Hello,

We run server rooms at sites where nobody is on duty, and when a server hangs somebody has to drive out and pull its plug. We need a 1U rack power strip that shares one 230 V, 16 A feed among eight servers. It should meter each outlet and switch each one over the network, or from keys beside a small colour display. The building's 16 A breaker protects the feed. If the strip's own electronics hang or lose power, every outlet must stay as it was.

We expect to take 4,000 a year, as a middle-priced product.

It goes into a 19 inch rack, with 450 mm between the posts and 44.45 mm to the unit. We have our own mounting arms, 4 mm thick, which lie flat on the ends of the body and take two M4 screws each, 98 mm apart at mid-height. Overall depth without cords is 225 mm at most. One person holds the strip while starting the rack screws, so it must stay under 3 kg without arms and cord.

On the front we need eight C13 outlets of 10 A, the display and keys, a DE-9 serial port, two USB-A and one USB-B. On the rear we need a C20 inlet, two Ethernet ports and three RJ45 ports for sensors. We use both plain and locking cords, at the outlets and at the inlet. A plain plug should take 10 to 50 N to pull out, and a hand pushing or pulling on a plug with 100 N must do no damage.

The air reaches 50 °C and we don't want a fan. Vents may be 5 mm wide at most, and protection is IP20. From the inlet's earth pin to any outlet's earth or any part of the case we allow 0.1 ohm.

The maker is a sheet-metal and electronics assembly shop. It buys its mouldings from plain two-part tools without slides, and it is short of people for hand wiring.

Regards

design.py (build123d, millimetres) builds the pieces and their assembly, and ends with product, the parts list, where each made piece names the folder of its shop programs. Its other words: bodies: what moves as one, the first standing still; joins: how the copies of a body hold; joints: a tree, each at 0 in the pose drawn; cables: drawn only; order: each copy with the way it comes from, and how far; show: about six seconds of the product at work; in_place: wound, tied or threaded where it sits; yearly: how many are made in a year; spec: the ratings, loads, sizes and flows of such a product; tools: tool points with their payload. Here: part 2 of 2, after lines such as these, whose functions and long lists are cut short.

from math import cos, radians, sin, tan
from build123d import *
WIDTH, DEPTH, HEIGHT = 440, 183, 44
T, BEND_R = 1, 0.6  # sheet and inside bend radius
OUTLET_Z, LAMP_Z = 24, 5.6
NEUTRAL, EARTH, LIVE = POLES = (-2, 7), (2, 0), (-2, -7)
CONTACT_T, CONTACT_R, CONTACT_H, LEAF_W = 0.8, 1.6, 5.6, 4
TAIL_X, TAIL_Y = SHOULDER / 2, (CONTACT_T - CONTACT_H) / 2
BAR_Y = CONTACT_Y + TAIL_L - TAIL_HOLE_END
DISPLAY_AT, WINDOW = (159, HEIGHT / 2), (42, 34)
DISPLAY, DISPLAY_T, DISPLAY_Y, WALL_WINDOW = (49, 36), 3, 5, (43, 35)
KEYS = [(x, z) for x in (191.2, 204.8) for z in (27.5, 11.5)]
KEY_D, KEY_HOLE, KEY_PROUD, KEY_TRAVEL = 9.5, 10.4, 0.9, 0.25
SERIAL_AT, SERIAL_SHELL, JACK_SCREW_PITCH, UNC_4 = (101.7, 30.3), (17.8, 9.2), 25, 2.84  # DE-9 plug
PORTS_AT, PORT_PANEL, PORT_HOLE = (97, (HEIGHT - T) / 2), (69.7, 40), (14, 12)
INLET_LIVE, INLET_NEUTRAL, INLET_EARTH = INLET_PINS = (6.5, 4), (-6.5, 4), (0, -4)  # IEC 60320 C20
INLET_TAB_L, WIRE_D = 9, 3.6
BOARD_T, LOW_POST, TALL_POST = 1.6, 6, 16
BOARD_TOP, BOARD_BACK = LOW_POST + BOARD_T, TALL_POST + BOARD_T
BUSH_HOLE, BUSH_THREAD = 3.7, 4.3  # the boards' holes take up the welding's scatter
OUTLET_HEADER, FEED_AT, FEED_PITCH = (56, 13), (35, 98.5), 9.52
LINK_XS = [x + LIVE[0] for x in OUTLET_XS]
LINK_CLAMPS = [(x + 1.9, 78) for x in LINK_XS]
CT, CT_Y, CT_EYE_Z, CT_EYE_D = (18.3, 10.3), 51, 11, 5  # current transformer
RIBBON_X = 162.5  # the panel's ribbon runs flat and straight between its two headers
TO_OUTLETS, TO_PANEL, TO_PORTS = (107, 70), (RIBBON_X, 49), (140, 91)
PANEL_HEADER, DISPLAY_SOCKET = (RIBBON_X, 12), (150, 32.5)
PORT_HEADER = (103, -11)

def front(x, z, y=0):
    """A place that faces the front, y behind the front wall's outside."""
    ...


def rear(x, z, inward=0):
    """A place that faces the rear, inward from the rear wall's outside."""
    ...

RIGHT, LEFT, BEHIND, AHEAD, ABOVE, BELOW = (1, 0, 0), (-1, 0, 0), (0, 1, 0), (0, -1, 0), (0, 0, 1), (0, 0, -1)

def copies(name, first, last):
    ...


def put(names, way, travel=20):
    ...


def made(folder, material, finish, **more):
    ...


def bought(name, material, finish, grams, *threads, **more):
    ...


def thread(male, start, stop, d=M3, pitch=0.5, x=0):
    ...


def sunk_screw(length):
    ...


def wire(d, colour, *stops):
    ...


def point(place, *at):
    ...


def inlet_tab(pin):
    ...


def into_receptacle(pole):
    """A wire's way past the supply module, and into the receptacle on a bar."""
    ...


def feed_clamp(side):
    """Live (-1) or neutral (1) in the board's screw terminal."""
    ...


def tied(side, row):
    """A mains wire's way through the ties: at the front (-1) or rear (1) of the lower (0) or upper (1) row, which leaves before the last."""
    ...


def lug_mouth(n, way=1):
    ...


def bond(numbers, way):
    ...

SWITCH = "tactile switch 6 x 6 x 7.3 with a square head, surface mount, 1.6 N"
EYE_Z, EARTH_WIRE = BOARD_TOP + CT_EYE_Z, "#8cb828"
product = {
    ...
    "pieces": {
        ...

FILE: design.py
        "Rear pan": made("rear_pan", "steel DC01", "#1c1d1c paint"),
        "Cover": made("cover", "steel DC01", "#1c1d1c paint"),
        "Outlet block": made("outlet_block", "PA6-GF30 V0", "#262726 plastic"),
        "Outlet insert": made("outlet_insert", "PA6-GF30 V0", "#262726 plastic"),

        "Outlet back": made("outlet_back", "PA6-GF30 V0", "#262726 plastic"),
        "Outlet contact": made("outlet_contact", "phosphor bronze", "tin"),
        "Neutral bar": made("bar", "copper", "tin", set=True),
        "Earth bar": made("bar", "copper", "tin", set=True),
        "Cord retainer": made("cord_retainer", "PA6-GF30 V0", "black plastic"),
        "Light pipe": made("light_pipe", "PC V0", "#a81418 translucent plastic"),
        "Key": made("key", "PC-ABS V0", "white plastic"),
        "Display frame": made("display_frame", "PC-ABS V0", "black plastic", set=True),
        "Foam strip": made("foam_strip", "foam", "black foam"),
        "Front overlay": made("front_overlay", "PC", "#222322 plastic"),
        "Rear overlay": made("rear_overlay", "PC", "#222322 plastic"),
        "Insulator": made("insulator", "PC V0", "white plastic"),
        "Outlet board": made("outlet_board", "FR4", "green"),
        "Controller board": made("controller_board", "FR4", "green"),
        "Panel board": made("panel_board", "FR4", "green"),
        "Port board": made("port_board", "FR4", "green"),
        "Display": bought("2 inch colour TFT display module with backlight and cover lens, SPI, 3.3 V 0.2 W", "glass", "#dcf5f8 plastic", 14),
        "Switch": bought(SWITCH, "pa6", "black plastic", 0.25),
        "Switch button": bought(SWITCH, "pom", "grey plastic", 0.1),
        "Status lamp": bought("green LED 3 mm on a nylon spacer, 2 V 20 mA", "pa66", "green translucent plastic", 0.3),
        "Serial plug": bought("D-sub DE-9 plug, upright, high profile", "steel", "nickel", 9,
                              *[thread(False, TALL_POST - T, TALL_POST - T - 7, UNC_4, 0.635, side * JACK_SCREW_PITCH / 2) for side in (-1, 1)], inside="black plastic"),
        "Jack screw": bought("D-sub jack screw 4-40 x 6, with locking patch", "brass", "nickel", 0.8, thread(True, 0, -6, UNC_4, 0.635)),
        "USB A socket": bought("USB type A socket, upright", "steel", "nickel", 2, inside="white plastic"),
        "USB B socket": bought("USB type B socket, upright", "steel", "nickel", 4, inside="white plastic"),
        "Accessory jack": bought("RJ45 jack, shielded, upright", "steel", "nickel", 4, inside="black plastic"),
        "Network jack": bought("RJ45 jack, category 5e, shielded, upright", "steel", "nickel", 4, inside="black plastic"),
        "Current transformer": bought("current transformer 10 A, 1000:1, potted", "pbt", "black plastic", 8),
        "Inlet": bought("IEC appliance inlet C20, 16 A 250 V, screwed, 6.3 mm tabs", "pa6", "black plastic", 21),
        "Receptacle": bought("crimp receptacle 6.3 x 0.8 with locking dimple, insulated, 2.5 mm2, 20 A", "brass", "blue plastic", 1.2),
        "Earth lug": bought("crimp ring terminal DIN 46234 4-2.5, bare", "copper, tinned", "tin", 0.7),
        "Toothed washer": bought("toothed lock washer DIN 6798 A 4.3", "spring steel", "zinc steel", 0.2),
        "Earth stud": {"bought": "STUD M4x16"},
        "Earth nut": {"bought": "ISO4032 M4"},
        "Seam nut": {"bought": "CLINCH M3"},
        "Arm nut": {"bought": "CLINCH M4", "finish": "blackened steel"},
        "Wall standoff": {"bought": "STANDOFF M3x16"},
        # Steel 4.8, ordered 1 shorter than the stock length, and coated with the pan
        "Weld bush": bought("tapped weld stud M3, 5 x 5, for capacitor discharge", "mild steel S235", "steel", 0.6,
                            thread(False, LOW_POST - T, LOW_POST - T - BUSH_THREAD)),
        "Spacer": bought("hexagon standoff M3 x 5, female-female, 5.5 across flats", "brass", "brass", 0.8, thread(False, LOW_POST - T, 0)),
        "Spacer screw": {"bought": "ISO7045 M3x4"},
        "Seam screw": sunk_screw(4),
        "Case screw": sunk_screw(3),
        "Board screw": {"bought": "ISO7045 M3x5"},
        "Inlet screw": {"bought": "ISO7045 M3x12", "finish": "blackened steel"},
        "Lock nut": {"bought": "ISO10511 M3"},
        "Back screw": {"bought": "TAPPING 2.9x13"},
        "Cable tie": bought("nylon cable tie, 2.5 x 100, 80 N", "pa66", "white plastic", 0.3, flexible=True),
        "Feed tie": bought("nylon cable tie, 2.5 x 80, 80 N", "pa66", "white plastic", 0.25, flexible=True),
    },
    "bodies": {"case": ["Front pan-1"], **{f"key {n}": [f"Key-{n}", f"Switch button-{n}"] for n in range(1, 5)}},
    "joins": [
        *[[name, "Front pan-1", "weld"] for name in copies("Weld bush", 1, 10)],  # capacitor discharge: no mark on the underside
        *[[name, "Front pan-1", "press"] for name in copies("Light pipe", 1, 8)],  # on crush ribs, with the board's edge behind
        # Nuts, standoffs and studs are clinched: the sheet flows into a groove in their shanks
        *[[name, "Front pan-1", "press"] for name in copies("Seam nut", 1, 3) + copies("Wall standoff", 1, 5) + ["Earth stud-2"]],
        *[[name, "Rear pan-1", "press"] for name in copies("Wall standoff", 6, 10) + ["Earth stud-1"]],
        *[[name, "Cover-1", "press"] for name in copies("Arm nut", 1, 4) + ["Earth stud-3"]],
        *[[name, f"Outlet back-{k % 8 // 4 + 1}", "press"] for k, name in enumerate(copies("Outlet contact", 1, 24))],  # by their barbs
        *[[name, "Neutral bar-1", how] for name in copies("Outlet contact", 1, 8) for how in ("crimp", "solder")],
        *[[name, "Earth bar-1", how] for name in copies("Outlet contact", 9, 16) for how in ("crimp", "solder")],
        ["Receptacle-1", "Neutral bar-1", "snap"], ["Receptacle-2", "Earth bar-1", "snap"],
        *[[name, "Outlet board-1", "solder"] for name in copies("Current transformer", 1, 8)],
        *[[name, "Panel board-1", "solder"] for name in copies("Switch", 1, 4) + copies("USB A socket", 1, 2) + ["USB B socket-1", "Serial plug-1", "Status lamp-1"]],
        *[[name, "Port board-1", "solder"] for name in copies("Accessory jack", 1, 3) + copies("Network jack", 1, 2)],
        *[[f"Key-{n}", f"Switch button-{n}", "press"] for n in range(1, 5)],
        *[[name, "Display-1", "glue"] for name in copies("Foam strip", 1, 2) + ["Display frame-1"]],
        ["Display frame-1", "Panel board-1", "stake"],
        *[[name, "Front pan-1", "tie"] for name in copies("Cable tie", 1, 2) + ["Feed tie-1"]],
        ["Front overlay-1", "Front pan-1", "glue"], ["Insulator-1", "Front pan-1", "glue"], ["Rear overlay-1", "Rear pan-1", "glue"],
    ],
    "joints": [{"name": f"key {n}", "type": "slide", "on": "case", "moves": f"key {n}", "at": [x, 0, z], "axis": BEHIND, "range": [0, KEY_TRAVEL]}
               for n, (x, z) in enumerate(KEYS, 1)],

    "cables": [
        # Live from each outlet, through its current transformer, to the spring clamp beside its relay: 1.5 mm2
        *[wire(3, "brown", ((x + TAIL_X, BAR_Y, OUTLET_Z + LIVE[1] + TAIL_Y + CONTACT_T / 2), BEHIND), ((x, CT_Y - CT[1] / 2, EYE_Z), BEHIND),
               ((x, CT_Y + CT[1], EYE_Z), BEHIND), ((u, v - 3, BOARD_TOP + 6), (0, 1, -1))) for x, (u, v) in zip(LINK_XS, LINK_CLAMPS)],
        # Live, neutral and earth: 2.5 mm2; neutral for the low-voltage supply: 0.75 mm2.
        # At the inlet's tabs and the live tails they are hooked through a hole, soldered and sleeved
        wire(WIRE_D, "brown", (inlet_tab(INLET_LIVE), AHEAD), *tied(1, 0), feed_clamp(-1)),
        wire(2.3, "blue", (inlet_tab(INLET_NEUTRAL), AHEAD), *tied(-1, 0), feed_clamp(1)),
        wire(WIRE_D, "blue", (inlet_tab(INLET_NEUTRAL), AHEAD), *tied(-1, 1), ((85, 98, 16), AHEAD), ((83, 46, 28), AHEAD), *into_receptacle(NEUTRAL)),
        wire(WIRE_D, EARTH_WIRE, lug_mouth(0), ((162, 160, 7), AHEAD), ((177, 143, 7), RIGHT), (inlet_tab(INLET_EARTH), BEHIND)),
        wire(WIRE_D, EARTH_WIRE, lug_mouth(1), ((163, 150, 34), AHEAD), *tied(1, 1), ((80, 98, 14), AHEAD), ((82, 46, 20), AHEAD), *into_receptacle(EARTH)),
        # Bonds to the front pan, and on to the cover with a loop that lets it lie beside the case
        wire(WIRE_D, EARTH_WIRE, lug_mouth(2), ((166, 152, 19), AHEAD), ((185, 136, 9), RIGHT), lug_mouth(3, -1)),
        wire(WIRE_D, EARTH_WIRE, lug_mouth(4), ((208, 78, 13), AHEAD), ((192, 60, 28), LEFT), ((176, 76, 35), BEHIND), ((196, 92, 37), RIGHT), lug_mouth(5, -1)),
        wire(4, "grey", ((*TO_OUTLETS, BOARD_TOP), ABOVE), ((90, 42, 38), (-1, -1, 0)), ((66, 22, 37), (-1, -1, 0)), ((*OUTLET_HEADER, BOARD_TOP), BELOW)),
        wire(6, "grey", ((*TO_PANEL, BOARD_TOP), ABOVE), ((RIBBON_X, 35, 26), AHEAD), (point(front(*PANEL_HEADER, BOARD_BACK), 0, 0, 0), AHEAD)),
        wire(6, "grey", ((*TO_PORTS, BOARD_TOP), ABOVE), ((125, 112, 37), BEHIND), ((70, 140, 30), LEFT), (point(rear(*PORTS_AT, BOARD_BACK), *PORT_HEADER, 0), BEHIND)),
        wire(1, "orange", (point(front(*DISPLAY_AT, DISPLAY_Y), 0, 0, 0), BEHIND), (point(front(*DISPLAY_SOCKET, TALL_POST), 0, 0, 0), BEHIND)),
    ],
    "order": [
        {"put": ["Front pan-1"]},
        put(copies("Weld bush", 1, 10) + copies("Seam nut", 1, 3), ABOVE), put(copies("Wall standoff", 1, 5), AHEAD), put(["Earth stud-2"], BELOW),
        put(["Insulator-1"], ABOVE, 10), put(["Spacer-1"], ABOVE), put(["Case screw-13"], BELOW),
        {"put": copies("Light pipe", 1, 8), "path": [[0, 20, 0], [0, 0, 45]]}, put(copies("Outlet block", 1, 2), AHEAD, 25),
        put(copies("Outlet insert", 1, 8), BEHIND, 25),
        # On the bench, in a jig, where the live links are soldered to their tails as well
        {"group": "contacts", "steps": [
            {"put": copies("Outlet back", 1, 2)}, put(copies("Outlet contact", 1, 24), AHEAD), put(["Earth bar-1", "Neutral bar-1"], BEHIND)]},
        put(["@contacts"], BEHIND), put(copies("Back screw", 1, 8), BEHIND),
        {"group": "panel", "steps": [
            {"put": ["Panel board-1"]},
            put(copies("Switch", 1, 4) + copies("Switch button", 1, 4), AHEAD),
            put(copies("USB A socket", 1, 2) + ["USB B socket-1", "Serial plug-1", "Status lamp-1"], AHEAD),
            put(copies("Key", 1, 4) + ["Display frame-1"], AHEAD), put(["Display-1"], AHEAD), put(copies("Foam strip", 1, 2), AHEAD)]},
        {"put": ["@panel"], "path": [[0, 23, 0], [0, 0, 45]]}, put(copies("Board screw", 11, 15), BEHIND), put(copies("Jack screw", 1, 2), AHEAD),
        {"group": "outlet module", "steps": [{"put": ["Outlet board-1"]}, put(copies("Current transformer", 1, 8), ABOVE)]},
        {"put": ["@outlet module"], "path": [[0, 0, 0.5], [0, 32, 0], [0, 0, 45]]},
        put(["Controller board-1"], ABOVE, 45), put(copies("Board screw", 1, 10) + ["Spacer screw-1"], ABOVE), put(copies("Receptacle", 1, 2), RIGHT, 10),
        {"group": "rear", "steps": [
            {"put": ["Rear pan-1"]},
            put(copies("Wall standoff", 6, 10) + ["Earth stud-1"], BEHIND), put(["Inlet-1"], BEHIND, 35), put(["Cord retainer-1"], BEHIND),
            put(copies("Inlet screw", 1, 2), BEHIND), put(copies("Lock nut", 1, 2), AHEAD), *bond((1, 2, 3), AHEAD),
            {"group": "ports", "steps": [{"put": ["Port board-1"]}, put(copies("Accessory jack", 1, 3) + copies("Network jack", 1, 2), BEHIND)]},
            put(["@ports"], AHEAD), put(copies("Board screw", 16, 20), AHEAD)]},
        put(["@rear"], BEHIND), put(copies("Seam screw", 1, 3), BELOW), *bond((4, 5), ABOVE),
        {"put": copies("Cable tie", 1, 2) + ["Feed tie-1"], "in_place": "tied"},
        {"group": "cover", "steps": [
            {"put": ["Cover-1"]}, put(copies("Arm nut", 1, 2) + ["Earth stud-3"], RIGHT), put(copies("Arm nut", 3, 4), LEFT), *bond([6], LEFT)]},
        put(["@cover"], ABOVE, 50),
        put(copies("Case screw", 1, 3), LEFT), put(copies("Case screw", 4, 6), RIGHT), put(copies("Case screw", 7, 12), ABOVE),
        put(["Front overlay-1"], AHEAD), put(["Rear overlay-1"], BEHIND),
    ],
    "show": [{"light": True, "seconds": 1}] + [{"move": {f"key {n}": at}, "seconds": 0.6} for n in (2, 1, 3, 4) for at in (KEY_TRAVEL, 0)],
    "spec": {
        "size": [WIDTH, None, HEIGHT], "volts": 230, "watts": 3680, "ip": 20,  # the watts pass through; about 10 stay as heat
        # It meets a 19 inch rack through two arms that bolt to the M4 nuts; arms and cord are left off
        "mates": [["Outlet insert-1", "C13"], ["Inlet-1", "C20"], ["Network jack-1", "RJ45 jack"], ["Arm nut-1", "M4"]],
        "swap": {"pull": AHEAD, "grip": "Cover-1", "tools": True},
        "amps": {"Neutral bar-1": 16, "Earth bar-1": 16, "Outlet contact-17": 10},  # the earth bar only in a fault
        # Of the board only the rear half is live, and so are two tabs of the inlet
        "live": {name: 230 for name in ["Neutral bar-1", "Outlet board-1"] + copies("Outlet contact", 1, 8) + copies("Outlet contact", 17, 24)},
        "loads": [{"on": name, "newtons": 100, "way": way} for name in ("Outlet block-1", "Inlet-1") for way in (BEHIND, AHEAD)],  # a hand on a plug
    },
}
